We've been asked to bid for a national air-sports federation that wants small racing drones for its clubs' training squads: a ready-to-fly 2.5-inch quadcopter, flown through goggles, at 200 a year. They're flown in netted sports halls by licensed pilots, so open propellers are fine, but no hard part may touch the floor when one is standing. The tender weighs each craft, so keep it under 100 g with its battery, with thrust of at least 5 times that weight on a fresh pack and 3 minutes of flying. It has to fit a case pocket 170 mm wide and 150 mm long, propellers on.

The clubs already own the consumables: 24 g two-cell packs (7.4 V, 380 mAh, about 14 mm wide and 12 high, BT3.0 plug), three-blade 2520 propellers (1.5 mm bore, two M2 screws 5 mm apart) and 14 mm nano cameras with an M2 screw hole in each side. The camera should look up 25 to 35 degrees. Video is analogue on 5.8 GHz and the radio is 2.4 GHz. Pilots crash all day: an arm must take a 30 N knock at its tip without staying bent, and the pack has to stop from 10 m/s in 10 mm without wrecking what it sits on. Clubs do their own repairs with small drivers and a soldering iron, and they set the craft up over USB without opening it.

Price is middle of the market: not a toy, not a pro racer. We're a small machine shop that also moulds plastics and builds circuit boards. We have no carbon sheet, and our printer can't run rubbery filament, so plan around both.

## Design

**1. What the brief asks in newtons**

- Thrust: 100 g at 5:1 is 4.9 N, or 1.23 N a rotor.
- Arm: 30 N at the tip.
- Pack: stopping from 10 m/s in 10 mm is 10²/(2 × 0.01) = 5,000 m/s². On 24 g that is 120 N.
- Current: emptying 380 mAh in 3 minutes is 7.6 A, or 1.9 A a motor on average.

**2. A wide X, because the camera sits between the front propellers**

The propellers sweep a radius of 31.7 mm. With the motors on a 69 mm square, the discs would reach to 2.8 mm from the centre line and cut into a camera housing that is 9 mm to each side. On an 87 mm square they clear it, but the craft is 150.4 mm long, just over the pocket, and each arm grows by 6 mm.

So I space the motors 87 mm across and 69 mm fore and aft. The discs pass 2.8 mm from the nose's cheeks, 2.3 mm from the camera's screw heads and 5.6 mm from each other. Over the discs the craft measures 150 × 132 mm.

**3. Motors sized by torque**

I buy 1103 outrunners, 8,000 rpm/V. That speed constant gives 1.19 mN m per ampere, so 7 A gives 8.3 mN m and the lasting 3.5 A gives 4.2. I estimate 8 mN m, 36,000 rpm and 1.5 N a rotor at full throttle on a fresh pack.

The brief's 1.23 N then needs about 8 × 1.23/1.5 = 6.6 mN m. With the same winding and current, a stator 2 mm high instead of 3 would give two thirds of 8.3, or 5.5, and falls short. The propeller screws straight to the bell, with no gearing. Lift is carried by the shaft's clip and washer under the lower of two 1.5 × 4 × 2 bearings.

**4. One plate for body and arms**

Without carbon, the frame is 7075-T6 aluminium, milled from 2.5 mm sheet. The arms are 5.5 mm wide. A knock at the bumper's tip acts about 50 mm from the arm's root: 30 × 50 / (5.5 × 2.5²/6) = 262 MPa. At the root's fillet and the small hole beside it I estimate 330 MPa, against a yield of about 470.

- A 2 mm plate would see 409 MPa, and over 500 at the fillet.
- 6061 yields at about 275 MPa, so it would bend there.
- Four bolted arms would be cheaper to replace. But a 2.2 mm screw hole leaves 3.3 mm of the arm's width and raises 262 to 437 MPa, before any stress peak.

The price of one piece is that a badly bent arm costs a whole bottom plate.

**5. One board, turned by 45 degrees**

Flight controller, four speed controllers, video overlay and receiver share one 30 mm board. Its holes are on a 25.5 mm square. Set square to the craft, those holes would fall 3.1 mm off each arm's axis, just outside a 5.5 mm arm. Turned by 45 degrees they lie on the craft's centre lines, where the plate has metal or a small ear, and the board's sides face the arms that bring the motor leads.

The USB socket stands upright under the board and reaches through a window in the plate, so the plug goes in from below. A polyester film keeps the solder joints off the aluminium. The gate drivers have their own 10 V rail from a step-up converter that works down to 2.5 V, so a sagging pack does not starve them.

**6. Eight millimetres between the plates**

Above the bottom plate stand 2.2 mm of grommet, 1.0 of board, 0.8 of squeezed grommet and a 1.3 screw head: 5.3 mm. The bought video transmitter, taped under the top plate, takes 2.1 mm over its shield. That makes 7.4 and leaves 0.6 mm. Four turned 6061 standoffs set the gap.

**7. A top plate meant to stop the pack**

The top plate is 1.5 mm 7075 on standoffs 46.2 mm apart. With all 120 N at mid-span, the moment is 120 × 46.2/4 = 1,386 N mm. Between and beside the strap slots 13.5 mm of width remains there, which gives 274 MPa, or about 285 with the chamfered edges. A 1 mm plate would see 616 MPa and yield. The screw heads lie flush, so nothing hard stands up under the pack.

The strap passes through two slots, round the pack, through a wire buckle and back on itself by hook and loop. It can shift about 4 mm along the slots to trim the balance before it meets the transmitter.

**8. Soft parts where it hits**

Nose, bumpers and tail holder are TPU. The printer cannot run it, so they are moulded in small aluminium moulds: 200 noses, 200 holders and 800 bumpers a year. Their seats on the standoffs and arm tips are 0.2 mm under size, so they grip without glue.

- **Bumpers** cap the arm tips and are the feet. The motor screw heads end 0.5 mm above the floor.
- **The nose** holds the camera at 30 degrees, hooks under the front edge of the plate and grips the front standoffs.
- **The tail holder** grips the rear standoffs and carries the capacitor, receiver antenna and battery leads.

**Making**

- Plates: milled from sheet; the bottom one is tapped for the board's screws, the top one countersunk. Both are anodised black.
- Standoffs: turned from bar and tapped through.
- TPU parts: moulded; the nose's slanting sleeve bores are drilled afterwards in a jig.
- Main board: 1 mm thick, made and assembled here.
- Insulator and leather tab: cut from the flat. Strap and hook tape: cut to length and sewn. Buckle: bent from spring wire.
- Bought: motors, propellers, camera, transmitter, antennas, capacitor, battery lead, grommets, screws.

**Leads**

Three leads run along the top of each arm under a tape wrap. The battery leads and the video antenna's coax leave over the tail holder under one cable tie, which takes the pull of unplugging. The transmitter's four wires have a spare loop, so the top plate can lie beside the craft with them still soldered.

**Assembly and service**

1. Push the bumpers on and screw the motors down from below.
2. Fit the camera in the nose, hook the nose on, press in the standoffs and screw them from below.
3. Load the tail holder, slide it down the rear standoffs and tie the leads.
4. Stick the insulator down. Solder all leads while the board is loose, then screw it on through its grommets.
5. Wrap the arms.
6. Fit transmitter and strap to the top plate, and screw it down.
7. Test without propellers, then fit them.

Propellers come off with two screws. A motor takes four screws, three solder joints and a new wrap. To change a camera, take off the top plate, the front standoffs and the nose.

**Check against the brief**

- 170 × 150 mm: met, 150 × 132.
- Under 100 g: met on estimate. The pieces come to 59 g, 17 g of it in the two aluminium plates, and I allow 5 g for the board's chips and the loose leads: 64 g dry, so 88 g with the pack. To be weighed.
- Thrust 5:1: to be tested. 4 × 1.5 N on 88 g is about 7:1.
- 3 minutes: to be tested. The 1.9 A average from the pack is 14 W a motor, within the 16 W or so that one draws at its lasting 3.5 A (11 W at the shaft, 5 W lost), but full throttle at 28 A empties the pack in 49 s.
- 30 N on an arm: met by calculation, with a margin of 1.4 at the fillet; to be tested.
- Pack stop: not shown yet. The top plate's strength has a margin of 1.6 if its whole width shares the load, but the strap's folds put it first on the 2 mm strips outside the slots, whose stress must be worked out before release. The plate sags about 0.9 mm at mid-span. The 0.6 mm under the transmitter is over the rear board screw, 10.4 mm from the rear standoffs or 0.225 of the span, where the sag is 0.9 × (3 × 0.225 − 4 × 0.225³) = 0.57 mm. That leaves 0.03 mm, which tolerances can use up, so the rear board screw needs a 0.6 mm thin head like the propeller screws', for a gap of 1.3 mm. This is then to be tested, as is the strap's hold when the pack is thrown upwards.
- Camera angle: met, 30 degrees.
- No hard part on the floor: met, by 0.5 mm.
- USB without opening: met; the socket reaches 0.2 mm below the plate.
- Club repairs: met, with soldering; the screws take 1.3 and 1.5 mm hexagon drivers and a small cross driver.
- Clubs' propellers and cameras: met; each has its standard screw pattern: two M2 holes 5 mm apart round a 1.5 mm shaft, and a 14 mm seat with an M2 screw from each side.
- Clubs' packs: met for the plug. The strap's slots are 11.4 mm apart, so the strap folds outwards under the lower edges of a 14 mm pack. How firmly the pack sits on those folds is to be tested, as is the room lengthwise, between the nose and the flexible battery lead, once the clubs have told us the packs' length.
- Analogue video on 5.8 GHz and radio on 2.4 GHz: met by the bought transmitter and the board's receiver.
- 200 a year: met by the processes chosen; four craft a week are 8 milled plates, 16 turned standoffs and 24 mouldings.
- Mid-market price: not costed; bought parts, moulds and shop hours must be priced before we bid.

**Weak spots still open**

- In a crash well beyond 30 N an aluminium arm stays bent, where carbon would spring back or break. I have to ask the federation how many spare bottom plates it wants.
- There is no fuse or switch. Disarming or loss of signal stops the motors, and pulling the plug isolates the craft. Until then the pack feeds any short, so the federation must say whether it wants a fuse in the battery lead.
- The board's heat at full throttle is unproven and must be measured on the first one. Its chip pinouts need checking against data sheets before ordering.

design.py (build123d, millimetres) builds the pieces and their assembly, and ends with product, the parts list, where each made piece names the folder of its shop programs. Its other words: bodies: what moves as one, the first standing still; joins: how the copies of a body hold; joints: a tree, each at 0 in the pose drawn; flexible: thin and springy; cables: drawn only; order: each copy with the way it comes from, and how far; show: about six seconds of the product at work; in_place: wound, tied or threaded where it sits; yearly: how many are made in a year; spec: the ratings, loads, sizes and flows of such a product; drives: what moves each axis; tools: tool points with their payload; balances: it walks, flies, swims or balances. Part 1 of 2:

FILE: design.py
"""2.5-inch FPV quadcopter: X frame, four 1103 outrunners, a main board and a video transmitter, a soft camera nose.

The nose points to -y, +x is the craft's left, and it stands on its four bumpers at z = 0.
"""
import math

from build123d import *


# ---------------------------------------------------------------- frame
MOTOR_X, MOTOR_Y = 43.5, 34.5
ARM_ANGLE, ARM_WIDTH = 40, 5.5
PLATE_Z, PLATE_T, GAP, TOP_T = 2.5, 2.5, 8, 1.5
DECK = PLATE_Z + PLATE_T                    # upper face of the bottom plate
TOP_Z = DECK + GAP                          # underside of the top plate
FRONT_POST, REAR_POST = (8, -19.5), (5.5, 26.7)
POSTS = [(side * x, y) for x, y in (FRONT_POST, REAR_POST) for side in (-1, 1)]
POST_D, POST_CHAMFER = 3.5, 0.15
M2, M2_PITCH, M2_CORE, M2_CLEAR = 2, 0.4, 1.6, 2.2
TAIL_Y, PROW_Y, TOP_FRONT = 29.5, -34.8, -22.3
PLAY = 0.4                                  # across a clearance hole in TPU
GRIP = 0.2                                  # across a TPU seat, which stretches by so much
# Half outlines, as x, y and corner radius.
PROW = [(4.2, PROW_Y, 1), (8.4, -31.5, 2), (11.2, -20, 6), (11.2, -11, 2.6)]
WAIST, SIDE_TIP = (15.1, 7, 4), (22.1, 0, 3.2)
STERN = [(10.7, 10.6, 2.6), (8.2, TAIL_Y, 2)]
# Half a motor pad, as distance along the arm from the motor's axis, across the arm, and corner radius.
PAD_HALF = 6.3
PAD = [(-10.5, ARM_WIDTH / 2, 5), (-5.2, PAD_HALF, 2), (5.4, PAD_HALF, 1.5)]
PAD_TIP = (9.9, 0, 2)
MOTOR_PCD, CLIP_RELIEF = 9, 4               # 11xx motor mount: 4 x M2 on a 9 mm circle
VENT_W, VENT_ALONG, VENT_ACROSS = 2.6, 14, 9.4      # a cross under each motor lets its cooling air out
# Half windows under the board (its air way, and the USB plug's), the camera and the tail
WINDOWS = [[(4.8, -15, 2.5), (13.4, -1.5, 3), (13.4, 2, 3), (5.2, 14.6, 2.5)], [(4.6, -32, 1.5), (7, -22.6, 1.5)],
           [(6.6, 20.6, 1.2), (6.2, 23.8, 1.2), (2.6, 23.8, 1), (2.6, 27.3, 1.5)]]
TIE_HOLE, TIE_HOLE_D = (10.2, -11), 2.2
TOP_OUTLINE = [(9.3, TOP_FRONT, 1), (10.7, -21.2, 1), (11.3, -17.5, 1.5), (9.2, -13.9, 1.5), (8.6, 10.6, 1.5), (10.2, 13, 1.5),
               (8.3, 28.3, 1), (5.7, 29.9, 1), (3, 28.7, 2)]
TOP_CHAMFER = 0.3
SLOT_X, SLOT_Y, SLOT_LENGTH, SLOT_WIDTH = 5.7, 0.3, 18.6, 2
SUNK_HEAD, SUNK_H = 3.8, 1.2                # ISO 7046 M2: a 90 degree cone under a short rim
SINK_D = 4                                  # the countersink runs on as a bore round that rim, so the head lies flush
SINK_DEPTH = SUNK_H + M2 / 2                # to the cone's point
CAP_HEAD_D, CAP_HEAD_H = 3.8, 2             # ISO 4762 M2
BUTTON_D, BUTTON_H = 3.5, 1.3               # ISO 7380 M2
WAFER_D, WAFER_H = 3.5, 0.6                 # JCIS 10-70 M2 pan head
MOTOR_SCREW, FRAME_SCREW, BOARD_SCREW, CAMERA_SCREW, TOP_SCREW, PROP_SCREW = 5, 6, 6, 4, 5, 7

# ---------------------------------------------------------------- motor, bought whole and balanced (z = 0 on the arm)
SHAFT_D = 1.5
BEARING_D, BEARING_W, RACE_D = 4, 2, 2.3    # 681X-ZZ, 1.5 x 4 x 2
BOND = 0.02                                 # glue line
BEARING_BORE = BEARING_D + BOND             # the outer rings are set with retaining compound
BALL_D = 0.6
FOOT_T, FOOT_HUB_D, LOBE_D = 2.5, 7, 3.4
TUBE_D, TUBE_H, TUBE_BORE, STATOR_SEAT_D = 5, 7, 3.3, 5.8
STATOR_D, STATOR_H, STATOR_Z, TEETH = 11, 3, 3.6, 9             # size 1103
YOKE_D, TOOTH_W, SHOE_T, SLOT_GAP, COIL_T = 6.2, 1, 0.5, 0.8, 0.6
POLES, AIR_GAP, MAGNET_H, MAGNET_ARC = 12, 0.2, 3.2, 25
BELL_D, RING_BORE, RING_Z, RING_H = 14.6, 13.6, 2.2, 4.8
LEAD_IN, RING_CHAMFER, SHAFT_CHAMFER = 0.15, 0.1, 0.15
CAP_Z = RING_Z + RING_H
SPIGOT_H, RIM_H, CAP_H, DOME_R = 0.4, 0.3, 3, 2.6
COMB_H, COMB_PLAY = 1.6, 0.4                # the cap's teeth centre the ring and space the magnets, within so many degrees
RECESS_D, RECESS_H = 12, 0.6                # room over the winding
SPOKE_PAIRS, SPOKE_W, SPOKE_SLOT, WINDOW_R, WINDOW_CORNER = 6, 0.5, 1.1, 4.2, 0.55
WASHER_D, WASHER_T = 2.2, 0.2
CLIP_D, CLIP_T, GROOVE_D = 3.25, 0.3, 1.2   # DIN 6799 1.2
GROOVE_W = 0.35
SHAFT_END, SHAFT_TOP = -1.4, 14.6
PROP_Z = CAP_Z + CAP_H

# ---------------------------------------------------------------- propeller 2520, bought
BLADES, HUB_D, HUB_H = 3, 9, 5
PROP_SCREW_SPAN = 5                         # T-mount: two M2, 5 apart; the screws that it needs to fly
HUB_POCKET_D, HUB_POCKET_H = 2, 3.5         # cores the hub out from below
TRAILING_EDGE, DRAFT = 0.15, 0.7
# Along the blade; leading edge y, z; trailing edge y, z; thickness; camber.
BLADE = [(2.8, 2.6, 4.3, -2.0, 0.9, 1.4, 0.1), (5, 3.1, 4.4, -3.9, 0.6, 1.3, 0.3), (8, 3.5, 4.5, -5.2, 0.4, 1.1, 0.5),
         (12, 3.6, 4.4, -5.5, 0.4, 0.9, 0.6), (16, 3.5, 4.2, -5.3, 0.8, 0.8, 0.6), (20, 3.0, 4.0, -5.0, 1.2, 0.7, 0.5),
         (24, 2.1, 3.6, -4.7, 1.6, 0.6, 0.4), (27.5, 0.9, 3.1, -4.6, 1.8, 0.5, 0.3), (30, -0.4, 2.7, -4.6, 1.9, 0.4, 0.2),
         (31.4, -1.9, 2.4, -4.4, 2.0, 0.3, 0.1)]
# The aerofoil: share of the chord from the trailing edge, and share of the thickness there.
AEROFOIL = [(0, 0), (0.2, 0.4), (0.45, 0.8), (0.7, 1), (0.88, 0.8), (0.97, 0.3)]

# Each rotor: name, signs of x and y, sense seen from above (1 anticlockwise), angle of its first blade.
ROTORS = [("front right", -1, -1, -1, 93), ("front left", 1, -1, 1, 69), ("rear left", 1, 1, -1, 114), ("rear right", -1, 1, 1, 62)]

# ---------------------------------------------------------------- bumpers and wraps
BUMPER_H, BUMPER_BACK, BUMPER_WALL, BUMPER_CHAMFER = 6, 3, 1.2, 1.4
BUMPER_LIP_R = 7                            # the lip over the plate stops short of the motor's foot
BUMPER_SHOULDER, BUMPER_TIP = (6.1, 2), (11.5, 2.5)             # along the arm, corner radius
LOOP_D, LOOP_H = 5.6, 1.3                   # loops round the heads of the two outer motor screws, which seat on the plate
WRAP_FROM, WRAP_LENGTH, WRAP_T = -35, 25, 0.3
LEAD_D, LEAD_PITCH = 1.1, 1.2

# ---------------------------------------------------------------- nose and camera (z along the lens)
TILT, PIVOT_Y, PIVOT_Z = 30, -31.8, 14.8
CAMERA = Pos(0, PIVOT_Y, PIVOT_Z) * Rot(90 - TILT, 0, 0)
NOSE_W, NOSE_CHAMFER, NOSE_FRONT, NOSE_EDGE = 18, 3, 9.8, 1.3
CHIN_Y, CHIN_BACK, CHIN_HALF, CHIN_Z, CHIN_CHAMFER = -36.9, -32.7, 5.2, 1.4, 0.7
NOSE_BACK, SLEEVE_D, SLEEVE_LEAD_IN = TOP_FRONT - 0.1, 6.2, 0.3
SLEEVE_H = GAP + GRIP                       # the top plate squeezes the sleeves as it seats on the standoffs
CAMERA_W, CAMERA_R, CAMERA_BACK, CAMERA_FRONT = 14, 1.5, -4, 3  # 14 mm nano camera
LENS_D, LENS_FRONT, GLASS_D = 11.8, 9.3, 4.4
NOSE_WALL, CAMERA_STOP = 2, 0.5             # the nose's front wall, and the shoulder that the camera stops on
CAMERA_THREAD = 3.6                         # in brass inserts
RECESS_DEPTH, SPOT_D, SPOT_DEPTH = 0.6, 4.2, 0.8
# The three recesses in each cheek, as y and z.
RECESSES = [[(-35.2, 22.6), (-34.2, 18.5), (-35.3, 14.7), (-37.8, 13.3), (-40, 14.7)],
            [(-29.5, 18.7), (-26.9, 16.8), (-26.8, 15), (-28.1, 14.3), (-30, 17.9)],
            [(-26.7, 11.7), (-25.1, 8.5), (-32, 7.1), (-36, 11.2), (-34.6, 11.8)]]

# ---------------------------------------------------------------- board
BOARD_W, BOARD_T, BOARD_PITCH, BOARD_HOLE, BOARD_LOBE = 30, 1, 25.5, 3, 5.6     # whoop pattern, 25.5 square
GROMMET_D, GROMMET_LOW, GROMMET_HIGH = 4.8, 2.2, 1.3
GROMMET_SQUEEZE = 0.5                       # by the screw's head, a ninth of its height
FILM_T, FILM_LAP = 0.25, 1.5                # insulates the plate, which conducts, and laps over its window's edge
BOARD_Z = DECK + GROMMET_LOW
BOARD = Pos(0, 0, BOARD_Z) * Rot(0, 0, 45)
BOARD_POSTS = [tuple(p.position)[:2] for p in PolarLocations(BOARD_PITCH / math.sqrt(2), 4)]
# Solder points and sockets in the board's own coordinates
PAD_EDGE, PHASE_PADS = 13.7, (8.4, 6.6, 4.8)
MOTOR_PADS = {"front right": [(-PAD_EDGE, s) for s in PHASE_PADS], "front left": [(s, -PAD_EDGE) for s in PHASE_PADS],
              "rear left": [(PAD_EDGE, -s) for s in PHASE_PADS], "rear right": [(-s, PAD_EDGE) for s in PHASE_PADS]}
BATTERY_PADS = [(3.2, 12.8), (7.2, 12.8)]
CAMERA_PADS = [(-PAD_EDGE, 0), (-PAD_EDGE, -1.5), (-PAD_EDGE, -3)]
VIDEO_PADS = [(-1.5 * k - 3, -PAD_EDGE) for k in range(4)]
RADIO_SOCKET = (6.5, 5.1)
USB_SOCKET, USB_H = (1.5, -3.9), 4.9        # micro-B, upright under the board: the plug comes up through the window
# The video transmitter hangs under the top plate, behind the strap; z = 0 on its taped back
VTX_W, VTX_L, VTX_T, VTX_SHIELD, VTX_Y, TAPE_T = 14.5, 13, 0.8, 1, 12, 0.3
VTX = Pos(0, VTX_Y, TOP_Z - TAPE_T)
VTX_SOCKET, VTX_SOCKET_D, VTX_SOCKET_H = (-5.4, -4.6), 2, 1.25
VTX_PADS = [(VTX_W / 2 - 1 - 1.5 * k, 1 - VTX_L / 2) for k in range(4)]
# Its wires lie in a loop, so that the top plate lifts off and lies beside the craft with them soldered
VTX_WIRE_D, SLACK_R, SLACK_X, SLACK_Y, SLACK_Z = 0.6, 2.6, 4.4, (-8, -4), (10.9, 9.9)

# ---------------------------------------------------------------- strap
STRAP_W, STRAP_T, STRAP_Y = 10, 1.2, -0.5
FOLD_R = 1.5 * STRAP_T
LOWER_BAR, UPPER_BAR = (9.2, 27.5), (12.6, 34.7)
TAB_T, TAB_L, TAB_EYE = 0.6, 10.5, 1        # the leather tab; the webbing ends TAB_EYE short of the buckle's bar
HOOK_T, HOOK_RUN = 0.6, 6                   # the hook tape starts with this straight run, before the buckle
THREAD_D, STITCH, SEAM_EDGE, SEAM_L = 0.45, 2.6, 1.3, 39
BUCKLE_WIRE, BUCKLE_W, BUCKLE_R, BUCKLE_GAP = 1.2, 13, 1.8, 0.2
# The strap's middle runs from its sewn end round these circles (x, z, radius; + turns anticlockwise) to its tip.
STRAP_WAY = [(*LOWER_BAR, 0), (SLOT_X + 4, 15, 4), (SLOT_X - FOLD_R, TOP_Z + 0.9, -FOLD_R),
             (FOLD_R - SLOT_X, TOP_Z + 0.9, -FOLD_R), (-SLOT_X - 5, 15.5, 5), (-1.2, 25.1, -7), (4, 25.3, -9), (*UPPER_BAR, FOLD_R),
             (8.6, 9.9, 26.8), (-13.6, 26.5, 0)]

# ---------------------------------------------------------------- tail
HOLDER_RING_D, HOLDER_RING_H, HOLDER_HALF, HOLDER_H = 5.7, 3.6, 3.6, 5.4
HOLDER_FRONT, HOLDER_STEP, HOLDER_BACK = 24.5, 32, 35
CAPACITOR_D, CAPACITOR_L, CAPACITOR_Y, LEG_PITCH = 5, 7, 22.5, 2
CAPACITOR_Z = DECK + HOLDER_H / 2
BAY_SLOT = 2.4                              # above and below the can, where no wall has room
DIPOLE_Y, DIPOLE_Z, DIPOLE_HUB_D, DIPOLE_HUB_L, DIPOLE_WIRE = 33.2, 7, 2, 11, 1
CLIP_MOUTH = 1.3                            # its lips close behind the dipole's sleeve
DIPOLE_LEG = [(10.5, 32.3, 5.7), (17, 29.6, 5), (25.8, 26.4, 6.6)]
FEED_X, FEED_D = 1.8, 0.8
TIE_Y, TIE_W, TIE_T, TIE_HEAD = 29.8, 2, 0.6, 2.8
SHEATH_D, SHEATH_X, WIRE_D = 2.4, (-0.6, 2.4), 1.8
SHEATH_Z = DECK + HOLDER_H + SHEATH_D / 2
PLUG = Plane((1.3, 37.3, 19.8), x_dir=(1, 0, -0.19), z_dir=(0.14, 0.68, 0.73))
PLUG_W, PLUG_T, PLUG_L, PLUG_WALL, PLUG_FLANGE, PIN_D, PIN_SPAN = 7.6, 4.8, 9.4, 0.6, 1.2, 1.5, 3.4    # BT3.0
COAX_D = 1.1
COAX_X, COAX_Z = COAX_D / 2 - HOLDER_HALF, DECK + HOLDER_H + COAX_D / 2
WHIP = [(-3.5, 34.5, 11.7), (-5.5, 41, 14.8), (-9.9, 48.9, 18.5)]
WHIP_D, WHIP_BULGE, WHIP_TIP = 3.1, 3.9, (-8.9, 55, 18)

BOTTOM = (Align.CENTER, Align.CENTER, Align.MIN)
TOP = (Align.CENTER, Align.CENTER, Align.MAX)


def arm_place(sx, sy, z=DECK):
    """A motor's seat, with x pointing out along its arm."""
    angle = math.radians(ARM_ANGLE)
    return Pos(sx * MOTOR_X, sy * MOTOR_Y, z) * Rot(0, 0, math.degrees(math.atan2(sy * math.sin(angle), sx * math.cos(angle))))


def carried(place, x, y, z=0):
    return tuple((place * Pos(x, y, z)).position)


def rounded_face(corners):
    """A face through corners (x, y, radius)."""
    with BuildSketch() as face:
        with BuildLine():
            FilletPolyline(*[c[:2] for c in corners], radius=[c[2] for c in corners], close=True)
        make_face()
    return face.sketch


def both_sides(half):
    return half + [(-x, y, r) for x, y, r in reversed(half)]


def pad_corners():
    return [(u, -v, r) for u, v, r in PAD] + [PAD_TIP] + PAD[::-1]


def motor_holes():
    return PolarLocations(MOTOR_PCD / 2, 4, start_angle=45)


def bottom_outline():
    front, rear = ([(*carried(arm_place(1, sy), u, v)[:2], r) for u, v, r in pad_corners()] for sy in (-1, 1))
    x, y, r = WAIST
    return rounded_face(both_sides(PROW + front + [(x, -y, r), SIDE_TIP, WAIST] + rear + STERN))


# ================================================================ frame
def make_bottom_plate():
    outline, windows = bottom_outline(), [rounded_face(both_sides(half)) for half in WINDOWS]
    with BuildPart() as plate:
        extrude(outline, PLATE_T, dir=(0, 0, 1))
        for window in windows:
            extrude(window, PLATE_T, dir=(0, 0, 1), mode=Mode.SUBTRACT)
        with BuildSketch():
            with Locations(TIE_HOLE, (-TIE_HOLE[0], TIE_HOLE[1])):
                Circle(TIE_HOLE_D / 2)
            with Locations(*POSTS):
                Circle(M2_CLEAR / 2)
            with Locations(*BOARD_POSTS):
                Circle(M2 / 2)              # tapped
            with Locations(*[arm_place(sx, sy, 0) for _, sx, sy, *_ in ROTORS]):
                SlotOverall(VENT_ALONG, VENT_W)
                SlotOverall(VENT_ACROSS, VENT_W, rotation=90)
                Circle(CLIP_RELIEF / 2)
                with motor_holes():
                    Circle(M2_CLEAR / 2)
        extrude(amount=PLATE_T, mode=Mode.SUBTRACT)
    return plate.part


def make_top_plate():
    outline = rounded_face(both_sides(TOP_OUTLINE))
    with BuildPart() as plate:
        extrude(outline, TOP_T, dir=(0, 0, 1))
        with BuildSketch():
            with Locations((-SLOT_X, SLOT_Y), (SLOT_X, SLOT_Y)):
                SlotOverall(SLOT_LENGTH, SLOT_WIDTH, rotation=90)
        extrude(amount=TOP_T, mode=Mode.SUBTRACT)
        chamfer(plate.edges().group_by(Axis.Z)[-1], TOP_CHAMFER)
        rim = SINK_DEPTH - SINK_D / 2
        with Locations(*[(x, y, TOP_T) for x, y in POSTS]):
            Hole(SINK_D / 2, depth=rim)
        with Locations(*[(x, y, TOP_T - rim) for x, y in POSTS]):
            CounterSinkHole(M2_CLEAR / 2, SINK_D / 2, counter_sink_angle=90)
    return plate.part


def make_standoff():
    with BuildPart() as post:
        Cylinder(POST_D / 2, GAP, align=BOTTOM)
        chamfer(post.edges().filter_by(GeomType.CIRCLE), POST_CHAMFER)
        Hole(M2 / 2)
    return post.part


def bumper_pocket():
    """The room for the arm's tip."""
    return extrude(Pos(0, 0, PLATE_Z) * offset(rounded_face(pad_corners()), -GRIP / 2), PLATE_T - GRIP, dir=(0, 0, 1))


def make_bumper():
    """A soft cap over the arm's tip, pegged by the heads of the two outer motor screws; z = 0 is its sole."""
    # TPU 95A, moulded where the printer takes no TPU
    half = PAD_HALF + BUMPER_WALL
    (shoulder, shoulder_r), (tip, tip_r) = BUMPER_SHOULDER, BUMPER_TIP
    outer = rounded_face([(BUMPER_BACK, -half, 0), (shoulder, -half, shoulder_r), (tip, 0, tip_r), (shoulder, half, shoulder_r), (BUMPER_BACK, half, 0)])
    pocket, screws = bumper_pocket(), PolarLocations(MOTOR_PCD / 2, 2, start_angle=-45, angular_range=180)
    with BuildPart() as bumper:
        extrude(outer, BUMPER_H, dir=(0, 0, 1))
        sole, rim = (bumper.edges().group_by(Axis.Z)[k].filter_by(lambda e: e.center().X > BUMPER_BACK + 0.1) for k in (0, -1))
        chamfer(sole, BUMPER_CHAMFER)
        fillet(rim, 0.8)
        add(pocket, mode=Mode.SUBTRACT)
        with Locations((0, 0, DECK - GRIP)):
            Cylinder(BUMPER_LIP_R, BUMPER_H, align=BOTTOM, mode=Mode.SUBTRACT)
        with BuildSketch(Plane.XY.offset(PLATE_Z)):
            with screws:
                Circle(LOOP_D / 2)
        extrude(amount=-LOOP_H)
        with screws:
            Cylinder((CAP_HEAD_D - GRIP) / 2, PLATE_Z, align=BOTTOM, mode=Mode.SUBTRACT)
    return bumper.part


def make_arm_wrap():
    """Tape wound round an arm and its three leads; z = 0 is the arm's upper face."""
    half, crown = ARM_WIDTH / 2 + 0.05, LEAD_PITCH + LEAD_D / 2
    inside = rounded_face(both_sides([(half, -PLATE_T - 0.05, 0.1), (half, 0.1, 0.1), (crown, LEAD_D + 0.2, 0.6)]))
    band = Plane.YZ * (offset(inside, WRAP_T) - inside)
    with BuildPart() as wrap:
        extrude(band, WRAP_LENGTH, dir=(1, 0, 0))
    return wrap.part


def level(z):
    """A level plane of the craft, in the camera's coordinates."""
    return Plane(CAMERA.inverse() * Pos(0, 0, z))


def camera_room():
    """The camera's seat, which runs out at the back, a smaller room round the lens, and the lens's bore"""
    with BuildPart() as room:
        with BuildSketch(Plane.XY.offset(CAMERA_FRONT)):
            RectangleRounded(CAMERA_W, CAMERA_W, CAMERA_R)
        extrude(amount=-2 * NOSE_W)
        with BuildSketch(Plane.XY.offset(CAMERA_FRONT)):
            RectangleRounded(CAMERA_W - 2 * CAMERA_STOP, CAMERA_W - 2 * CAMERA_STOP, CAMERA_R)
        extrude(amount=NOSE_FRONT - NOSE_WALL - CAMERA_FRONT)
        Cylinder((LENS_D + PLAY) / 2, NOSE_FRONT, align=BOTTOM)
    return room.part


def prow_room():
    return extrude(level(PLATE_Z) * rounded_face(both_sides(PROW[:3])), PLATE_T, dir=level(0).z_dir)


def nose_blank():
    """The nose as it leaves the mould, with its sleeves still solid."""
    craft = CAMERA.inverse()
    half, up = NOSE_W / 2, level(0).z_dir
    bow = [(half, CHIN_BACK, 0), (CHIN_HALF, CHIN_Y, 1.5)]
    foot = level(DECK) * rounded_face(both_sides([(half, FRONT_POST[1], 0), *bow]))
    jaw = level(CHIN_Z) * rounded_face(both_sides(bow))
    rooms = [prow_room(), camera_room()]
    with BuildPart() as chin:
        extrude(jaw, DECK - CHIN_Z, dir=up)
        sole = chin.faces().sort_by(Axis((0, 0, 0), up))[0]
        chamfer(sole.edges().sort_by(SortBy.LENGTH)[:-1], CHIN_CHAMFER)
    with BuildPart() as nose:
        with BuildSketch(Plane.XY.offset(NOSE_FRONT)) as section:
            Rectangle(NOSE_W, NOSE_W)
            chamfer(section.vertices(), NOSE_CHAMFER)
            fillet(section.vertices(), 2)
        extrude(amount=-2 * NOSE_W)
        fillet(nose.edges().group_by(Axis.Z)[-1], NOSE_EDGE)
        split(bisect_by=level(DECK))
        split(bisect_by=Plane(craft * Pos(0, NOSE_BACK, 0) * Rot(90, 0, 0)))
        extrude(foot, GAP, dir=up)
        add(chin.part)
        add(rooms, mode=Mode.SUBTRACT)
        with Locations(*[craft * Pos(x, y, DECK) for x, y in POSTS[:2]]):
            Cylinder(SLEEVE_D / 2, SLEEVE_H, align=BOTTOM)
        with Locations((0, 0, NOSE_FRONT)):
            CounterSinkHole((LENS_D + PLAY) / 2, LENS_D / 2 + 0.6, depth=1, counter_sink_angle=90)
        for side in (-1, 1):
            with Locations(Plane((side * half, 0, 0), z_dir=(side, 0, 0))):
                CounterBoreHole((M2 + PLAY) / 2, SPOT_D / 2, SPOT_DEPTH, depth=half)
            with BuildSketch(Plane(craft * Plane.YZ.offset(side * half).location)) as recesses:
                for corners in RECESSES:
                    Polygon(*corners, align=None)
                fillet(recesses.vertices(), 0.25)
            extrude(amount=RECESS_DEPTH, both=True, mode=Mode.SUBTRACT)
    return nose.part


def make_nose():
    """The camera's soft hood, in the camera's coordinates. It stands on the bottom plate, its chin hooks under the prow, and two closed sleeves grip the front standoffs.

    The camera goes in from behind, and spreads the soft cheeks as it passes between the sleeves.
    """
    # TPU 95A, moulded where the printer takes no TPU
    blank, bore = nose_blank(), (POST_D - GRIP) / 2
    with BuildPart() as nose:
        add(blank)
        with Locations(*[level(DECK + SLEEVE_H).location * Pos(x, y) for x, y in POSTS[:2]]):
            CounterSinkHole(bore, bore + SLEEVE_LEAD_IN, depth=SLEEVE_H + 1, counter_sink_angle=90)
    return nose.part


def dipole_clip():
    """The room for the dipole's sleeve: a round seat behind a narrow mouth with a lead-in."""
    with BuildPart() as clip:
        with BuildSketch(Plane.YZ):
            with Locations((DIPOLE_Y, DIPOLE_Z - DECK)):
                Circle((DIPOLE_HUB_D - GRIP) / 2)
                reach, neck, lead_in = HOLDER_BACK - DIPOLE_Y, CLIP_MOUTH / 2, DIPOLE_HUB_D / 2 + 0.05
                Polygon((0, -neck), (reach - 0.7, -neck), (reach, -lead_in), (reach, lead_in), (reach - 0.7, neck), (0, neck), align=None)
        extrude(amount=HOLDER_HALF, both=True)
    return clip.part


def capacitor_bay():
    """A round seat for the can, open to the front."""
    with BuildPart() as bay:
        with BuildSketch(Plane.XZ.offset(-CAPACITOR_Y - CAPACITOR_L)):
            with Locations((0, CAPACITOR_Z - DECK)):
                Circle((CAPACITOR_D - GRIP) / 2)
                Rectangle(BAY_SLOT, HOLDER_H)
        extrude(amount=CAPACITOR_L)
    return bay.part


def make_tail_holder():
    """Rings that grip the rear standoffs, a bay for the capacitor, a bed for the leads and a clip for the dipole; z = 0 on the bottom plate."""
    # TPU 95A, moulded where the printer takes no TPU
    rooms = [capacitor_bay(), dipole_clip()]
    with BuildPart() as holder:
        with Locations(*POSTS[2:]):
            Cylinder(HOLDER_RING_D / 2, HOLDER_RING_H, align=BOTTOM)
        with BuildSketch(Plane.YZ):
            Polygon((HOLDER_FRONT, 0), (HOLDER_BACK, 0), (HOLDER_BACK, 2 * (DIPOLE_Z - DECK)), (HOLDER_STEP, HOLDER_H), (HOLDER_FRONT, HOLDER_H), align=None)
        extrude(amount=HOLDER_HALF, both=True)
        with Locations(*POSTS[2:]):
            Hole((POST_D - GRIP) / 2)
        add(rooms, mode=Mode.SUBTRACT)
        with Locations((FEED_X, DIPOLE_Y, 0)):      # the dipole's lead runs in a groove, which the cable tie closes
            Box(FEED_D + PLAY, DIPOLE_Y - HOLDER_FRONT, DIPOLE_Z - DECK - 0.5, align=(Align.CENTER, Align.MAX, Align.MIN), mode=Mode.SUBTRACT)
    return holder.part


# ================================================================ motor
def foot_outline():
    with BuildSketch() as foot:
        for angle in (-45, 45):
            SlotCenterToCenter(MOTOR_PCD, LOBE_D, rotation=angle)
        fillet(foot.vertices().filter_by(lambda v: math.hypot(v.X, v.Y) < FOOT_HUB_D / 2), 1.7)
    return foot.sketch


def make_motor_base():
    foot = foot_outline()
    with BuildPart() as base:
        extrude(foot, FOOT_T)
        Cylinder(STATOR_SEAT_D / 2, STATOR_Z, align=BOTTOM)
        Cylinder(TUBE_D / 2, TUBE_H, align=BOTTOM)
        for end in (Pos(0, 0, TUBE_H), Rot(180, 0, 0)):
            with Locations(end):
                CounterBoreHole(TUBE_BORE / 2, BEARING_BORE / 2, BEARING_W, depth=TUBE_H)
        mouths = base.edges().filter_by(GeomType.CIRCLE).filter_by(lambda e: TUBE_BORE < 2 * e.radius < STATOR_SEAT_D - 0.1).group_by(Axis.Z)
        chamfer(mouths[0] + mouths[-1], LEAD_IN)
        with motor_holes():
            Hole(M2 / 2)
    return base.part


def make_stator_core():
    """A bonded stack of 0.2 mm silicon steel with nine shoed teeth."""
    with BuildPart() as core:
        with BuildSketch():
            Circle(STATOR_D / 2)
            Circle(STATOR_D / 2 - SHOE_T, mode=Mode.SUBTRACT)
            with PolarLocations(STATOR_D / 2, TEETH, start_angle=180 / TEETH):
                Rectangle(4 * SHOE_T, SLOT_GAP, mode=Mode.SUBTRACT)
            with PolarLocations(0, TEETH):
                Rectangle(STATOR_D / 2 - SHOE_T / 2, TOOTH_W, align=(Align.MIN, Align.CENTER))
            Circle(YOKE_D / 2)
            Circle(TUBE_D / 2 + BOND, mode=Mode.SUBTRACT)
        extrude(amount=STATOR_H)
    return core.part


def make_winding():
    """Nine coils of enamelled wire and the links that join them under the stack."""
    start, end, side = YOKE_D / 2 + 0.05, STATOR_D / 2 - SHOE_T - 0.3, TOOTH_W / 2 + COIL_T
    with BuildPart() as winding:
        for place in PolarLocations(start, TEETH):
            with BuildSketch(Plane(place * Pos(0, 0, STATOR_H / 2) * Plane.YZ.location)):
                RectangleRounded(2 * side, STATOR_H + 2 * COIL_T, COIL_T + 0.2)
                Rectangle(TOOTH_W, STATOR_H, mode=Mode.SUBTRACT)
            extrude(amount=end - start)
        with BuildSketch(Plane.XY.offset(-0.1)):
            Circle(start + 0.7)
            Circle(start + 0.3, mode=Mode.SUBTRACT)
        extrude(amount=-0.4)
    return winding.part


def make_bearing_outer_ring():
    with BuildPart() as race:
        Cylinder(BEARING_D / 2, BEARING_W, align=BOTTOM)
        Hole(RACE_D / 2 + 0.05)
        with Locations((0, 0, BEARING_W / 2)):
            Torus((RACE_D + BALL_D) / 2 - 0.1, BALL_D / 2 + 0.03, mode=Mode.SUBTRACT)
    return race.part


def make_bearing_inner_ring():
    with BuildPart() as race:
        Cylinder(RACE_D / 2, BEARING_W, align=BOTTOM)
        with Locations((0, 0, BEARING_W / 2)):
            Torus((RACE_D + BALL_D) / 2 - 0.1, BALL_D / 2)
        Hole(SHAFT_D / 2)
    return race.part


def make_shaft_washer():
    with BuildPart() as washer:
        Cylinder(WASHER_D / 2, WASHER_T, align=BOTTOM)
        Hole((SHAFT_D + 0.05) / 2)
    return washer.part


def make_shaft_clip():
    with BuildPart() as clip:
        with BuildSketch():
            Circle(CLIP_D / 2)
            Circle(GROOVE_D / 2, mode=Mode.SUBTRACT)
            Polygon((0, -0.5), (0.6, -0.5), (CLIP_D / 2, -1), (CLIP_D / 2, 1), (0.6, 0.5), (0, 0.5), align=None, mode=Mode.SUBTRACT)
        extrude(amount=CLIP_T)
    return clip.part


def make_shaft():
    with BuildPart() as shaft:
        with Locations((0, 0, SHAFT_END)):
            Cylinder(SHAFT_D / 2, SHAFT_TOP - SHAFT_END, align=BOTTOM)
        chamfer(shaft.edges().filter_by(GeomType.CIRCLE), SHAFT_CHAMFER)
        with BuildSketch(Plane.XY.offset(-WASHER_T)):
            Circle(SHAFT_D)
            Circle(GROOVE_D / 2, mode=Mode.SUBTRACT)
        extrude(amount=-GROOVE_W, mode=Mode.SUBTRACT)
    return shaft.part


def cap_windows():
    """The wide window between two pairs of spokes, and the slot that splits a pair; both run out over the rim."""
    half, side = math.radians(180 / SPOKE_PAIRS), SPOKE_SLOT / 2 + SPOKE_W
    flank = lambda x: (x, x * math.tan(half) - side / math.cos(half))
    inner, outer = flank(WINDOW_R), flank(BELL_D / 2 + 2)
    wide = rounded_face([(inner[0], -inner[1], WINDOW_CORNER), (outer[0], -outer[1], WINDOW_CORNER), (*outer, WINDOW_CORNER), (*inner, WINDOW_CORNER)])
    with BuildSketch() as slot:
        with PolarLocations((WINDOW_R + outer[0]) / 2, 1, start_angle=180 / SPOKE_PAIRS):
            SlotOverall(outer[0] - WINDOW_R, SPOKE_SLOT)
    return wide, slot.sketch


def make_bell_cap():
    """z = 0 rests on the flux ring, and its boss on the upper bearing's inner ring."""
    windows = [turn * Pos(0, 0, RIM_H) * face for face in cap_windows() for turn in PolarLocations(0, SPOKE_PAIRS)]
    with BuildPart() as tooth:
        with BuildSketch(Plane.XZ):
            with Locations((RECESS_D / 2, -SPIGOT_H - COMB_H)):
                Rectangle((RING_BORE - RECESS_D) / 2, COMB_H, align=Align.MIN)
        revolve(axis=Axis.Z, revolution_arc=360 / POLES - MAGNET_ARC - COMB_PLAY)
    with BuildPart() as cap:
        Cylinder(BELL_D / 2, CAP_H, align=BOTTOM)
        fillet(cap.edges().group_by(Axis.Z)[-1], DOME_R)
        Cylinder(RING_BORE / 2, SPIGOT_H, align=TOP)
        with Locations((0, 0, RECESS_H)):
            Cylinder(RECESS_D / 2, RECESS_H + SPIGOT_H, align=TOP, mode=Mode.SUBTRACT)
        with PolarLocations(0, POLES, start_angle=MAGNET_ARC + COMB_PLAY / 2):
            add(tooth.part)
        Cylinder(RACE_D / 2, RECESS_H, align=BOTTOM)
        Hole(SHAFT_D / 2)
        for face in windows:
            extrude(face, CAP_H, dir=(0, 0, 1), mode=Mode.SUBTRACT)
        with PolarLocations(PROP_SCREW_SPAN / 2, 2):
            Hole(M2 / 2)
    return cap.part


def make_flux_ring():
    with BuildPart() as band:
        Cylinder(BELL_D / 2, RING_H, align=BOTTOM)
        Hole(RING_BORE / 2)
        chamfer(band.edges().group_by(Axis.Z)[-1], RING_CHAMFER)
    return band.part


def make_magnet():
    with BuildPart() as magnet:
        with BuildSketch(Plane.XZ):
            with Locations((STATOR_D / 2 + AIR_GAP, 0)):
                Rectangle((RING_BORE - STATOR_D) / 2 - AIR_GAP - BOND, MAGNET_H, align=Align.MIN)
        revolve(axis=Axis.Z, revolution_arc=MAGNET_ARC)
    return magnet.part


# ================================================================ propellers
def blade_point(station, sense, s, depth):
    """At s along the camber line from the trailing edge, and depth above it."""
    x, lead_y, lead_z, trail_y, trail_z, _, camber = station
    slope = math.atan2(lead_z - trail_z + 4 * camber * (1 - 2 * s), lead_y - trail_y)
    return (x, sense * (trail_y + (lead_y - trail_y) * s - depth * math.sin(slope)),
            trail_z + (lead_z - trail_z) * s + 4 * camber * s * (1 - s) + depth * math.cos(slope))


def blade_section(station, sense):
    """One curve from the trailing edge along the underside, round the nose and over the back."""
    thick = station[5]
    under, back = ([blade_point(station, sense, s, face * (TRAILING_EDGE + (thick - TRAILING_EDGE) * share) / 2) for s, share in AEROFOIL] for face in (-1, 1))
    steps = [math.sqrt(1 - s) for s, _ in AEROFOIL]
    skin = Edge.make_spline([*under, blade_point(station, sense, 1, 0), *back[::-1]], parameters=[1 - t for t in steps] + [1] + [1 + t for t in steps[::-1]])
    return Face(Wire([skin, Edge.make_line(back[0], under[0])]))


def propeller(sense):
    sections, lean = [blade_section(station, sense) for station in BLADE], math.tan(math.radians(DRAFT))
    with BuildPart() as blade:
        loft(sections)
    with BuildPart() as prop:
        with BuildSketch(Plane.XZ):
            end = HUB_D / 2 - lean * HUB_H / 2
            Polygon((0, 0), (end, 0), (HUB_D / 2, HUB_H / 2), (end, HUB_H), (0, HUB_H), align=None)
        revolve(axis=Axis.Z)
        with PolarLocations(0, BLADES):
            add(blade.part)
        Cone(SHAFT_D / 2 + lean * HUB_H, SHAFT_D / 2, HUB_H, align=BOTTOM, mode=Mode.SUBTRACT)
        with PolarLocations(PROP_SCREW_SPAN / 2, 2):
            Cone(M2_CLEAR / 2 + lean * HUB_H, M2_CLEAR / 2, HUB_H, align=BOTTOM, mode=Mode.SUBTRACT)
        with PolarLocations(PROP_SCREW_SPAN / 2, 2, start_angle=90):
            Cone(HUB_POCKET_D / 2 + lean * HUB_POCKET_H, HUB_POCKET_D / 2, HUB_POCKET_H, align=BOTTOM, mode=Mode.SUBTRACT)
    return prop.part


def make_propeller_ccw():
    return propeller(1)


def make_propeller_cw():
    return propeller(-1)


# ================================================================ electrics
def board_outline():
    with BuildSketch() as outline:
        Rectangle(BOARD_W, BOARD_PITCH)
        Rectangle(BOARD_PITCH, BOARD_W)
        with GridLocations(BOARD_PITCH, BOARD_PITCH, 2, 2):
            Circle(BOARD_LOBE / 2)
        fillet(outline.vertices().filter_by(lambda v: abs(max(abs(v.X), abs(v.Y)) - BOARD_W / 2) < 1e-4), 1)
    return outline.sketch


def make_main_board():
    outline = board_outline()
    with BuildPart() as board:
        extrude(outline, BOARD_T)
        with GridLocations(BOARD_PITCH, BOARD_PITCH, 2, 2):
            Hole(BOARD_HOLE / 2)
    return board.part


def make_board_insulator():
    """Self-adhesive film on the bottom plate, under every solder joint of the board."""
    opening = offset(rounded_face(both_sides(WINDOWS[0])), -FILM_LAP)
    with BuildPart() as film:
        with BuildSketch():
            Rectangle(BOARD_W, BOARD_W, rotation=45)
            with Locations(*BOARD_POSTS):
                Circle(BOARD_W / math.sqrt(2) - BOARD_PITCH / math.sqrt(2) + 0.2, mode=Mode.SUBTRACT)
            add(opening, mode=Mode.SUBTRACT)
        extrude(amount=FILM_T)
    return film.part


def make_video_transmitter():
    """A small board with a shield and a U.FL socket on its lower face."""
    with BuildPart() as transmitter:
        with BuildSketch():
            RectangleRounded(VTX_W, VTX_L, 1)
        extrude(amount=-VTX_T)
        with BuildSketch(Plane.XY.offset(-VTX_T)):
            with Locations((0, 1.5)):
                RectangleRounded(VTX_W - 1, VTX_L - 4, 0.5)
        extrude(amount=-VTX_SHIELD)
        with Locations((*VTX_SOCKET, -VTX_T)):
            Cylinder(VTX_SOCKET_D / 2, VTX_SOCKET_H, align=TOP)
    return transmitter.part


def make_transmitter_tape():
    with BuildPart() as tape:
        Box(VTX_W, VTX_L, TAPE_T, align=BOTTOM)
    return tape.part


def make_grommet():
    with BuildPart() as grommet:
        Cylinder(GROMMET_D / 2, GROMMET_LOW + BOARD_T + GROMMET_HIGH, align=BOTTOM)
        fillet(grommet.edges().filter_by(GeomType.CIRCLE), 0.3)
        with BuildSketch(Plane.XY.offset(GROMMET_LOW)):
            Circle(GROMMET_D)
            Circle(BOARD_HOLE / 2, mode=Mode.SUBTRACT)
        extrude(amount=BOARD_T, mode=Mode.SUBTRACT)
        Hole(M2 / 2 + 0.05)
    return grommet.part


def make_camera():
    with BuildPart() as camera:
        with BuildSketch(Plane.XY.offset(CAMERA_BACK)):
            RectangleRounded(CAMERA_W, CAMERA_W, CAMERA_R)
        extrude(amount=CAMERA_FRONT - CAMERA_BACK)
        with BuildSketch(Plane.XZ):
            rim = LENS_D / 2
            Polygon((0, CAMERA_FRONT), (4.5, CAMERA_FRONT), (4.5, 5), (rim, 6), (rim, LENS_FRONT - 0.3), (rim - 0.3, LENS_FRONT), (rim - 1, LENS_FRONT),
                    (rim - 1.1, LENS_FRONT - 0.4), (GLASS_D / 2, LENS_FRONT - 0.9), (GLASS_D / 2, LENS_FRONT - 2), (0, LENS_FRONT - 2), align=None)
        revolve(axis=Axis.Z)
        with Locations((0, 0, CAMERA_BACK)):
            Box(5.5, 3, 1.5, align=TOP)     # the harness plug
        for side in (-1, 1):
            with Locations(Plane((side * CAMERA_W / 2, 0, 0), z_dir=(side, 0, 0))):
                Hole(M2 / 2, depth=CAMERA_THREAD)
    return camera.part


def make_camera_glass():
    with BuildPart() as glass:
        with BuildSketch(Plane.XZ):
            with BuildLine():
                edge = Polyline((0, LENS_FRONT - 0.2), (0, LENS_FRONT - 2), (GLASS_D / 2, LENS_FRONT - 2), (GLASS_D / 2, LENS_FRONT - 0.9))
                TangentArc(edge @ 0, edge @ 1, tangent=(1, 0))
            make_face()
        revolve(axis=Axis.Z)
    return glass.part


def make_capacitor():
    with BuildPart() as can:
        Cylinder(CAPACITOR_D / 2, CAPACITOR_L, align=BOTTOM)
        fillet(can.edges().filter_by(GeomType.CIRCLE), 0.3)
    return can.part


def make_battery_plug():
    with BuildPart() as plug:
        with BuildSketch():
            RectangleRounded(PLUG_W + 1.2, PLUG_T + 0.8, 0.4)
        extrude(amount=PLUG_FLANGE)
        with BuildSketch() as shroud:
            Rectangle(PLUG_W, PLUG_T)
            fillet(shroud.vertices().group_by(Axis.Y)[0], 1.8)      # the round side keys the plug
            fillet(shroud.vertices().group_by(Axis.Y)[-1], 0.8)
        extrude(amount=PLUG_L)
        with BuildSketch(Plane.XY.offset(PLUG_L)):
            add(shroud.sketch)
            offset(amount=-PLUG_WALL)
        extrude(amount=-6, mode=Mode.SUBTRACT)
        with GridLocations(PIN_SPAN, 0, 2, 1):
            Hole(PIN_D / 2)
    return plug.part


def make_plug_pin():
    with BuildPart() as pin:
        Cylinder(PIN_D / 2, PLUG_L - 0.8, align=BOTTOM)
        fillet(pin.edges().group_by(Axis.Z)[-1], 0.6)
    return pin.part


def sheathed_lead(k):
    """A battery lead in its shrink sleeve, from the holder up to the plug."""
    bend, end = (SHEATH_X[k], TIE_Y + TIE_W, SHEATH_Z), PLUG.from_local_coords(((k - 0.5) * PIN_SPAN, 0, 0))
    with BuildPart() as lead:
        with BuildLine() as way:
            Line((SHEATH_X[k], HOLDER_FRONT, SHEATH_Z), bend)
            Spline(bend, end, tangents=[(0, 1, 0), PLUG.z_dir], tangent_scalars=[0.8, 1])
        with BuildSketch(Plane(way.wire() @ 0, z_dir=(0, 1, 0))):
            Circle(SHEATH_D / 2)
        sweep()
    return lead.part


def make_plus_lead():
    return sheathed_lead(0)


def make_minus_lead():
    return sheathed_lead(1)


def make_video_antenna():
    """A sleeve dipole in shrink tube."""
    foot, knee, top = map(Vector, WHIP)
    low, high = (knee - foot).normalized(), (top - knee).normalized()
    rings = [(foot, low, 2.2), ((foot + knee) / 2, low, WHIP_D), (knee, low + high, WHIP_BULGE), ((knee + top) / 2, high, WHIP_D), (top, high, WHIP_D)]
    with BuildPart() as whip:
        for centre, way, d in rings:
            with BuildSketch(Plane(centre, x_dir=way.cross(Vector(0, 0, 1)), z_dir=way)):
                Circle(d / 2)
        loft()
    return whip.part


def make_antenna_stalk():
    """The stiff end of the video antenna's coaxial lead."""
    foot, knee, _ = map(Vector, WHIP)
    start, bend = (COAX_X, HOLDER_FRONT, COAX_Z), (COAX_X, TIE_Y + TIE_W, COAX_Z)
    with BuildPart() as stalk:
        with BuildLine():
            Line(start, bend)
            Spline(bend, foot, tangents=[(0, 1, 0), knee - foot])
        with BuildSketch(Plane(start, z_dir=(0, 1, 0))):
            Circle(COAX_D / 2)
        sweep()
    return stalk.part


def make_antenna_tip():
    """The bare end of the coaxial lead's core."""
    top, tip = Vector(WHIP[-1]), Vector(WHIP_TIP)
    with BuildPart() as core:
        with BuildSketch(Plane(top, z_dir=top - Vector(WHIP[-2]))):
            Circle(0.4)
        extrude(amount=(tip - top).length, dir=(tip - top).normalized())
    return core.part


def make_radio_antenna():
    with BuildPart() as dipole:
        with Locations((0, DIPOLE_Y, DIPOLE_Z)):
            Cylinder(DIPOLE_HUB_D / 2, DIPOLE_HUB_L, rotation=(0, 90, 0))
        for side in (-1, 1):
            root = (side * DIPOLE_HUB_L / 2, DIPOLE_Y, DIPOLE_Z)
            with BuildLine():
                Spline(root, *[(side * x, y, z) for x, y, z in DIPOLE_LEG], tangents=[(side, 0, 0), (side, -0.4, 0.25)])
            with BuildSketch(Plane(root, z_dir=(side, 0, 0))):
                Circle(DIPOLE_WIRE / 2)
            sweep()
    return dipole.part


def make_cable_tie():
    """Drawn tight round the holder, both battery leads and the antenna's stalk."""
    crown, lean = SHEATH_Z + SHEATH_D / 2, math.atan2(SHEATH_Z - COAX_Z, SHEATH_X[0] - COAX_X)
    inside = rounded_face([(-HOLDER_HALF, DECK, 0.05), (HOLDER_HALF, DECK, 0.05), (HOLDER_HALF, crown, SHEATH_D / 2),
                           (SHEATH_X[0] - SHEATH_D / 2 * math.tan(lean), crown, SHEATH_D / 2),
                           (-HOLDER_HALF, COAX_Z + COAX_D / 2 * math.tan(math.pi / 4 - lean), COAX_D / 2)])
    band = Plane.XZ * (offset(inside, TIE_T) - inside)
    with BuildPart() as tie:
        extrude(band, TIE_W, dir=(0, 1, 0))
        with Locations((-HOLDER_HALF - TIE_T / 2, -0.2, COAX_Z - TIE_HEAD)):
            Box(2, TIE_HEAD, TIE_HEAD, align=(Align.MAX, Align.MIN, Align.MIN))
    return tie.part

# ================================================================ strap
def strap_runs(left=0):
    """The straight runs, each from one circle of STRAP_WAY to the next, as start, end and heading; on the strap's middle, or so far to its left."""
    runs = []
    for (x0, z0, r0), (x1, z1, r1) in zip(STRAP_WAY, STRAP_WAY[1:]):
        heading = math.atan2(z1 - z0, x1 - x0) - math.asin((r1 - r0) / math.hypot(x1 - x0, z1 - z0))
        right = Vector(math.sin(heading), -math.cos(heading))
        runs.append((Vector(x0, z0) + right * (r0 - left), Vector(x1, z1) + right * (r1 - left), heading))
    return runs


def webbing_runs():
    (bar, end, heading), *rest = strap_runs()
    return [(bar + (end - bar).normalized() * TAB_EYE, end, heading), *rest]


def hook_runs():
    return strap_runs((STRAP_T + HOOK_T) / 2)[HOOK_RUN:]


def strip_middle(runs):
    with BuildLine() as middle:
        for k, (a, b, _) in enumerate(runs):
            Line(a, b)
            if k + 1 < len(runs):
                TangentArc(b, runs[k + 1][0], tangent=b - a)
    return middle.wire()


def strip(runs, thickness):
    """A layer of the strap, with a round tip."""
    middle = strip_middle(runs)
    start, tip, _ = runs[-1]
    along = (tip - start).normalized()
    with BuildPart() as layer:
        with BuildSketch(Plane.XZ):
            trace(middle.edges(), line_width=thickness)
        extrude(amount=STRAP_W / 2, both=True)
        with BuildSketch(Plane((tip.X, 0, tip.Y), x_dir=(along.X, 0, along.Y), z_dir=(-along.Y, 0, along.X))):
            Rectangle(STRAP_W, STRAP_W + 1)
            with Locations((-STRAP_W / 2, 0)):
                Circle(STRAP_W / 2 - 0.01, mode=Mode.SUBTRACT)
        extrude(amount=thickness / 2 + 0.05, both=True, mode=Mode.SUBTRACT)
    return layer.part


def make_strap():
    """Loop webbing, its pile outward: from the tab through both slots, through the buckle and back on itself."""
    return strip(webbing_runs(), STRAP_T)


def make_hook_tape():
    """Sewn over the pile on the strap's free end: folded back through the buckle, its hooks face the pile."""
    return strip(hook_runs(), HOOK_T)


def make_buckle_tab():
    """Leather folded round the buckle's bar, which lies along y, and sewn to both faces of the webbing, which runs along x."""
    with BuildPart() as tab:
        with BuildSketch(Plane.XZ):
            SlotCenterPoint((TAB_L, 0), (0, 0), STRAP_T + 2 * TAB_T)
            SlotCenterPoint((TAB_L, 0), (0, 0), STRAP_T, mode=Mode.SUBTRACT)
            split(bisect_by=Plane.YZ.offset(TAB_L), keep=Keep.BOTTOM)
        extrude(amount=STRAP_W / 2, both=True)
    return tab.part


def seam(course, lay):
    """A row of stitches along a flat course; lay(x, y, height) puts its points on the cloth."""
    steps = 2 * round(course.length / STITCH)
    way = Edge.make_spline([lay(*tuple(course @ (k / steps))[:2], THREAD_D / 2 * (k % 2)) for k in range(steps + 1)])
    with BuildPart() as thread:
        with BuildSketch(Plane(way @ 0, z_dir=way % 0)):
            Circle(THREAD_D / 2)
        sweep(path=Wire([way.trim(k / steps, (k + 2) / steps) for k in range(0, steps, 2)]))
    return thread.part


def make_tip_seam():
    """Holds the hook tape: along both edges of the strap's free end and round its tip."""
    middle, half = strip_middle(webbing_runs()), STRAP_W / 2 - SEAM_EDGE

    def lay(from_tip, across, height):
        spot, way = (f(1 - from_tip / middle.length) for f in (middle.position_at, middle.tangent_at))
        spot += Vector(way.Y, -way.X) * (STRAP_T / 2 + height)
        return spot.X, across, spot.Y

    return seam(FilletPolyline((SEAM_L, -half), (SEAM_EDGE, -half), (SEAM_EDGE, half), (SEAM_L, half), radius=half - 0.1).wire(), lay)


def make_tab_seam():
    """A box on one face of the tab."""
    half, start, end = STRAP_W / 2 - 2 * SEAM_EDGE, 2 * SEAM_EDGE, TAB_L - SEAM_EDGE
    box = FilletPolyline((start, 0.3), (start, half), (end, half), (end, -half), (start, -half), (start, -0.3), radius=1.2)
    return seam(box.wire(), lambda x, y, height: (x, y, STRAP_T / 2 + TAB_T + height))


TAB = Pos(LOWER_BAR[0], STRAP_Y, LOWER_BAR[1]) * Rot(0, -math.degrees(strap_runs()[0][2]), 0)
BUCKLE_H = math.dist(LOWER_BAR, UPPER_BAR)
BUCKLE = Plane((LOWER_BAR[0], STRAP_Y, LOWER_BAR[1]), x_dir=(0, 1, 0), z_dir=(UPPER_BAR[1] - LOWER_BAR[1], 0, LOWER_BAR[0] - UPPER_BAR[0]))


def make_buckle():
    half = BUCKLE_W / 2
    with BuildPart() as buckle:
        with BuildLine():
            FilletPolyline((BUCKLE_GAP / 2, 0), (half, 0), (half, BUCKLE_H), (-half, BUCKLE_H), (-half, 0), (-BUCKLE_GAP / 2, 0), radius=BUCKLE_R)
        with BuildSketch(Plane.YZ.offset(BUCKLE_GAP / 2)):
            Circle(BUCKLE_WIRE / 2)
        sweep()
    return buckle.part


# ================================================================ screws
def button_screw(length):
    """ISO 7380 M2; z = 0 under the head."""
    with BuildPart() as screw:
        Cylinder(BUTTON_D / 2, BUTTON_H, align=BOTTOM)
        fillet(screw.edges().group_by(Axis.Z)[-1], 0.8)
        Cylinder(M2 / 2, length, align=TOP)
        chamfer(screw.edges().group_by(Axis.Z)[0], 0.2)
        with BuildSketch(Plane.XY.offset(BUTTON_H)):
            RegularPolygon(1.3 / 2, 6, major_radius=False)
        extrude(amount=-0.9, mode=Mode.SUBTRACT)
    return screw.part


def make_motor_screw():
    with BuildPart() as screw:
        Cylinder(CAP_HEAD_D / 2, CAP_HEAD_H, align=BOTTOM)
        Cylinder(M2 / 2, MOTOR_SCREW, align=TOP)
        chamfer(screw.edges().group_by(Axis.Z)[0] + screw.edges().group_by(Axis.Z)[-1], 0.2)
        with BuildSketch(Plane.XY.offset(CAP_HEAD_H)):
            RegularPolygon(1.5 / 2, 6, major_radius=False)
        extrude(amount=-1.1, mode=Mode.SUBTRACT)
    return screw.part


def make_frame_screw():
    return button_screw(FRAME_SCREW)


def make_board_screw():
    return button_screw(BOARD_SCREW)


def make_camera_screw():
    return button_screw(CAMERA_SCREW)


def make_top_screw():
    """Countersunk, with a hexagon socket; z = 0 on top of the head."""
    with BuildPart() as screw:
        cone = (SUNK_HEAD - M2) / 2
        Cylinder(SUNK_HEAD / 2, SUNK_H - cone, align=TOP)
        with Locations((0, 0, -SUNK_H)):
            Cone(M2 / 2, SUNK_HEAD / 2, cone, align=BOTTOM)
        Cylinder(M2 / 2, TOP_SCREW, align=TOP)
        chamfer(screw.edges().group_by(Axis.Z)[0], 0.2)
        with BuildSketch():
            RegularPolygon(1.3 / 2, 6, major_radius=False)
        extrude(amount=-0.8, mode=Mode.SUBTRACT)
    return screw.part


def make_propeller_screw():
    """A thin pan head with a cross recess; z = 0 under the head."""
    with BuildPart() as screw:
        Cylinder(WAFER_D / 2, WAFER_H, align=BOTTOM)
        fillet(screw.edges().group_by(Axis.Z)[-1], 0.4)
        Cylinder(M2 / 2, PROP_SCREW, align=TOP)
        chamfer(screw.edges().group_by(Axis.Z)[0], 0.2)
        with BuildSketch(Plane.XY.offset(WAFER_H)):
            for angle in (0, 90):
                Rectangle(1.6, 0.4, rotation=angle)
        extrude(amount=-0.8, mode=Mode.SUBTRACT)
    return screw.part


SEATS = [arm_place(sx, sy) for _, sx, sy, *_ in ROTORS]
SPINS = [Pos(sx * MOTOR_X, sy * MOTOR_Y, DECK) * Rot(0, 0, angle) for _, sx, sy, _, angle in ROTORS]

if __name__ == "__main__":
    up, flip = lambda z: Pos(0, 0, z), Rot(180, 0, 0)
    standoff, bumper, wrap, grommet = make_standoff(), make_bumper(), make_arm_wrap(), make_grommet()
    base, core, winding, outer_ring, inner_ring = make_motor_base(), make_stator_core(), make_winding(), make_bearing_outer_ring(), make_bearing_inner_ring()
    shaft, cap, flux_ring, magnet, washer, clip = make_shaft(), make_bell_cap(), make_flux_ring(), make_magnet(), make_shaft_washer(), make_shaft_clip()
    clockwise, anticlockwise, pin, tab_seam = make_propeller_cw(), make_propeller_ccw(), make_plug_pin(), make_tab_seam()
    motor_screw, frame_screw, board_screw = make_motor_screw(), make_frame_screw(), make_board_screw()
    camera_screw, top_screw, prop_screw = make_camera_screw(), make_top_screw(), make_propeller_screw()
    assembly = Compound(children=[
        up(PLATE_Z) * make_bottom_plate(),  # Bottom plate-1
        up(TOP_Z) * make_top_plate(),  # Top plate-1
        *[Pos(x, y, DECK) * standoff for x, y in POSTS],  # Standoff
        *[Pos(x, y, PLATE_Z) * flip * frame_screw for x, y in POSTS],  # Frame screw
        *[Pos(x, y, TOP_Z + TOP_T) * top_screw for x, y in POSTS],  # Top screw
        *[seat * up(-DECK) * bumper for seat in SEATS],  # Bumper
        *[seat * Pos(WRAP_FROM, 0, 0) * wrap for seat in SEATS],  # Arm wrap
        CAMERA * make_nose(),  # Nose-1
        CAMERA * make_camera(),  # Camera-1
        CAMERA * make_camera_glass(),  # Camera glass-1
        *[CAMERA * Rot(0, 90 * side, 0) * up(NOSE_W / 2 - SPOT_DEPTH) * camera_screw for side in (-1, 1)],  # Camera screw
        *[seat * base for seat in SEATS],  # Motor base
        *[seat * hole * up(-PLATE_T) * flip * motor_screw for seat in SEATS for hole in motor_holes()],  # Motor screw
        *[seat * up(STATOR_Z) * core for seat in SEATS],  # Stator core
        *[seat * up(STATOR_Z) * winding for seat in SEATS],  # Winding
        *[seat * up(z) * outer_ring for seat in SEATS for z in (0, TUBE_H - BEARING_W)],  # Bearing outer ring
        *[seat * up(z) * inner_ring for seat in SEATS for z in (0, TUBE_H - BEARING_W)],  # Bearing inner ring
        *[spin * shaft for spin in SPINS],  # Shaft
        *[spin * up(CAP_Z) * cap for spin in SPINS],  # Bell cap
        *[spin * up(RING_Z) * flux_ring for spin in SPINS],  # Flux ring
        *[spin * pole * up(CAP_Z - SPIGOT_H - MAGNET_H) * magnet for spin in SPINS for pole in PolarLocations(0, POLES)],  # Magnet
        *[spin * up(-WASHER_T) * washer for spin in SPINS],  # Shaft washer
        *[seat * up(-WASHER_T - GROOVE_W) * clip for seat in SEATS],  # Shaft clip
        *[spin * up(PROP_Z) * clockwise for spin in SPINS[0::2]],  # Propeller CW
        *[spin * up(PROP_Z) * anticlockwise for spin in SPINS[1::2]],  # Propeller CCW
        *[spin * hole * up(PROP_Z + HUB_H) * prop_screw for spin in SPINS for hole in PolarLocations(PROP_SCREW_SPAN / 2, 2)],  # Propeller screw
        BOARD * make_main_board(),  # Main board-1
        up(DECK) * make_board_insulator(),  # Board insulator-1
        VTX * make_video_transmitter(),  # Video transmitter-1
        VTX * make_transmitter_tape(),  # Transmitter tape-1
        *[Pos(x, y, DECK) * grommet for x, y in BOARD_POSTS],  # Grommet
        *[Pos(x, y, BOARD_Z + BOARD_T + GROMMET_HIGH - GROMMET_SQUEEZE) * board_screw for x, y in BOARD_POSTS],  # Board screw
        up(DECK) * make_tail_holder(),  # Tail holder-1
        Pos(0, CAPACITOR_Y, CAPACITOR_Z) * Rot(-90, 0, 0) * make_capacitor(),  # Capacitor-1
        PLUG.location * make_battery_plug(),  # Battery plug-1
        *[PLUG.location * place * pin for place in GridLocations(PIN_SPAN, 0, 2, 1)],  # Plug pin
        make_plus_lead(),  # Plus lead-1
        make_minus_lead(),  # Minus lead-1
        make_video_antenna(),  # Video antenna-1
        make_antenna_stalk(),  # Antenna stalk-1
        make_antenna_tip(),  # Antenna tip-1
        make_radio_antenna(),  # Radio antenna-1
        Pos(0, TIE_Y, 0) * make_cable_tie(),  # Cable tie-1
        Pos(0, STRAP_Y, 0) * make_strap(),  # Strap-1
        Pos(0, STRAP_Y, 0) * make_hook_tape(),  # Hook tape-1
        BUCKLE.location * make_buckle(),  # Buckle-1
        TAB * make_buckle_tab(),  # Buckle tab-1
        *[TAB * Rot(turn, 0, 0) * tab_seam for turn in (0, 180)],  # Tab seam
        Pos(0, STRAP_Y, 0) * make_tip_seam(),  # Tip seam-1
    ])


# ================================================================ product
def m2_male(start, length):
    return [{"male": True, "d": M2, "pitch": M2_PITCH, "from": [0, 0, -start], "to": [0, 0, -length]}]


def m2_female(start, end):
    return {"male": False, "d": M2, "pitch": M2_PITCH, "from": list(start), "to": list(end)}


def copies(piece, first=1, count=1):
    return [f"{piece}-{first + k}" for k in range(count)]


def of_motor(k, piece, count=1):
    """The copies of a piece that belong to motor k."""
    return copies(piece, k * count + 1, count)


def propeller_of(k):
    return f"Propeller {'CCW' if ROTORS[k][3] > 0 else 'CW'}-{k // 2 + 1}"


def motor_parts(k):
    """The copies that make up motor k, first those that stand still and then those that turn."""
    return ([c for piece, count in pieces for c in of_motor(k, piece, count)] for pieces in (
        (("Motor base", 1), ("Stator core", 1), ("Winding", 1), ("Bearing outer ring", 2)),
        (("Shaft", 1), ("Bell cap", 1), ("Flux ring", 1), ("Magnet", POLES), ("Bearing inner ring", 2), ("Shaft washer", 1), ("Shaft clip", 1))))


ABOVE, BELOW, FORWARD, REARWARD = (0, 0, 1), (0, 0, -1), (0, -1, 0), (0, 1, 0)


def put(names, way, travel):
    return {"put": names, "from": list(way), "travel": travel}
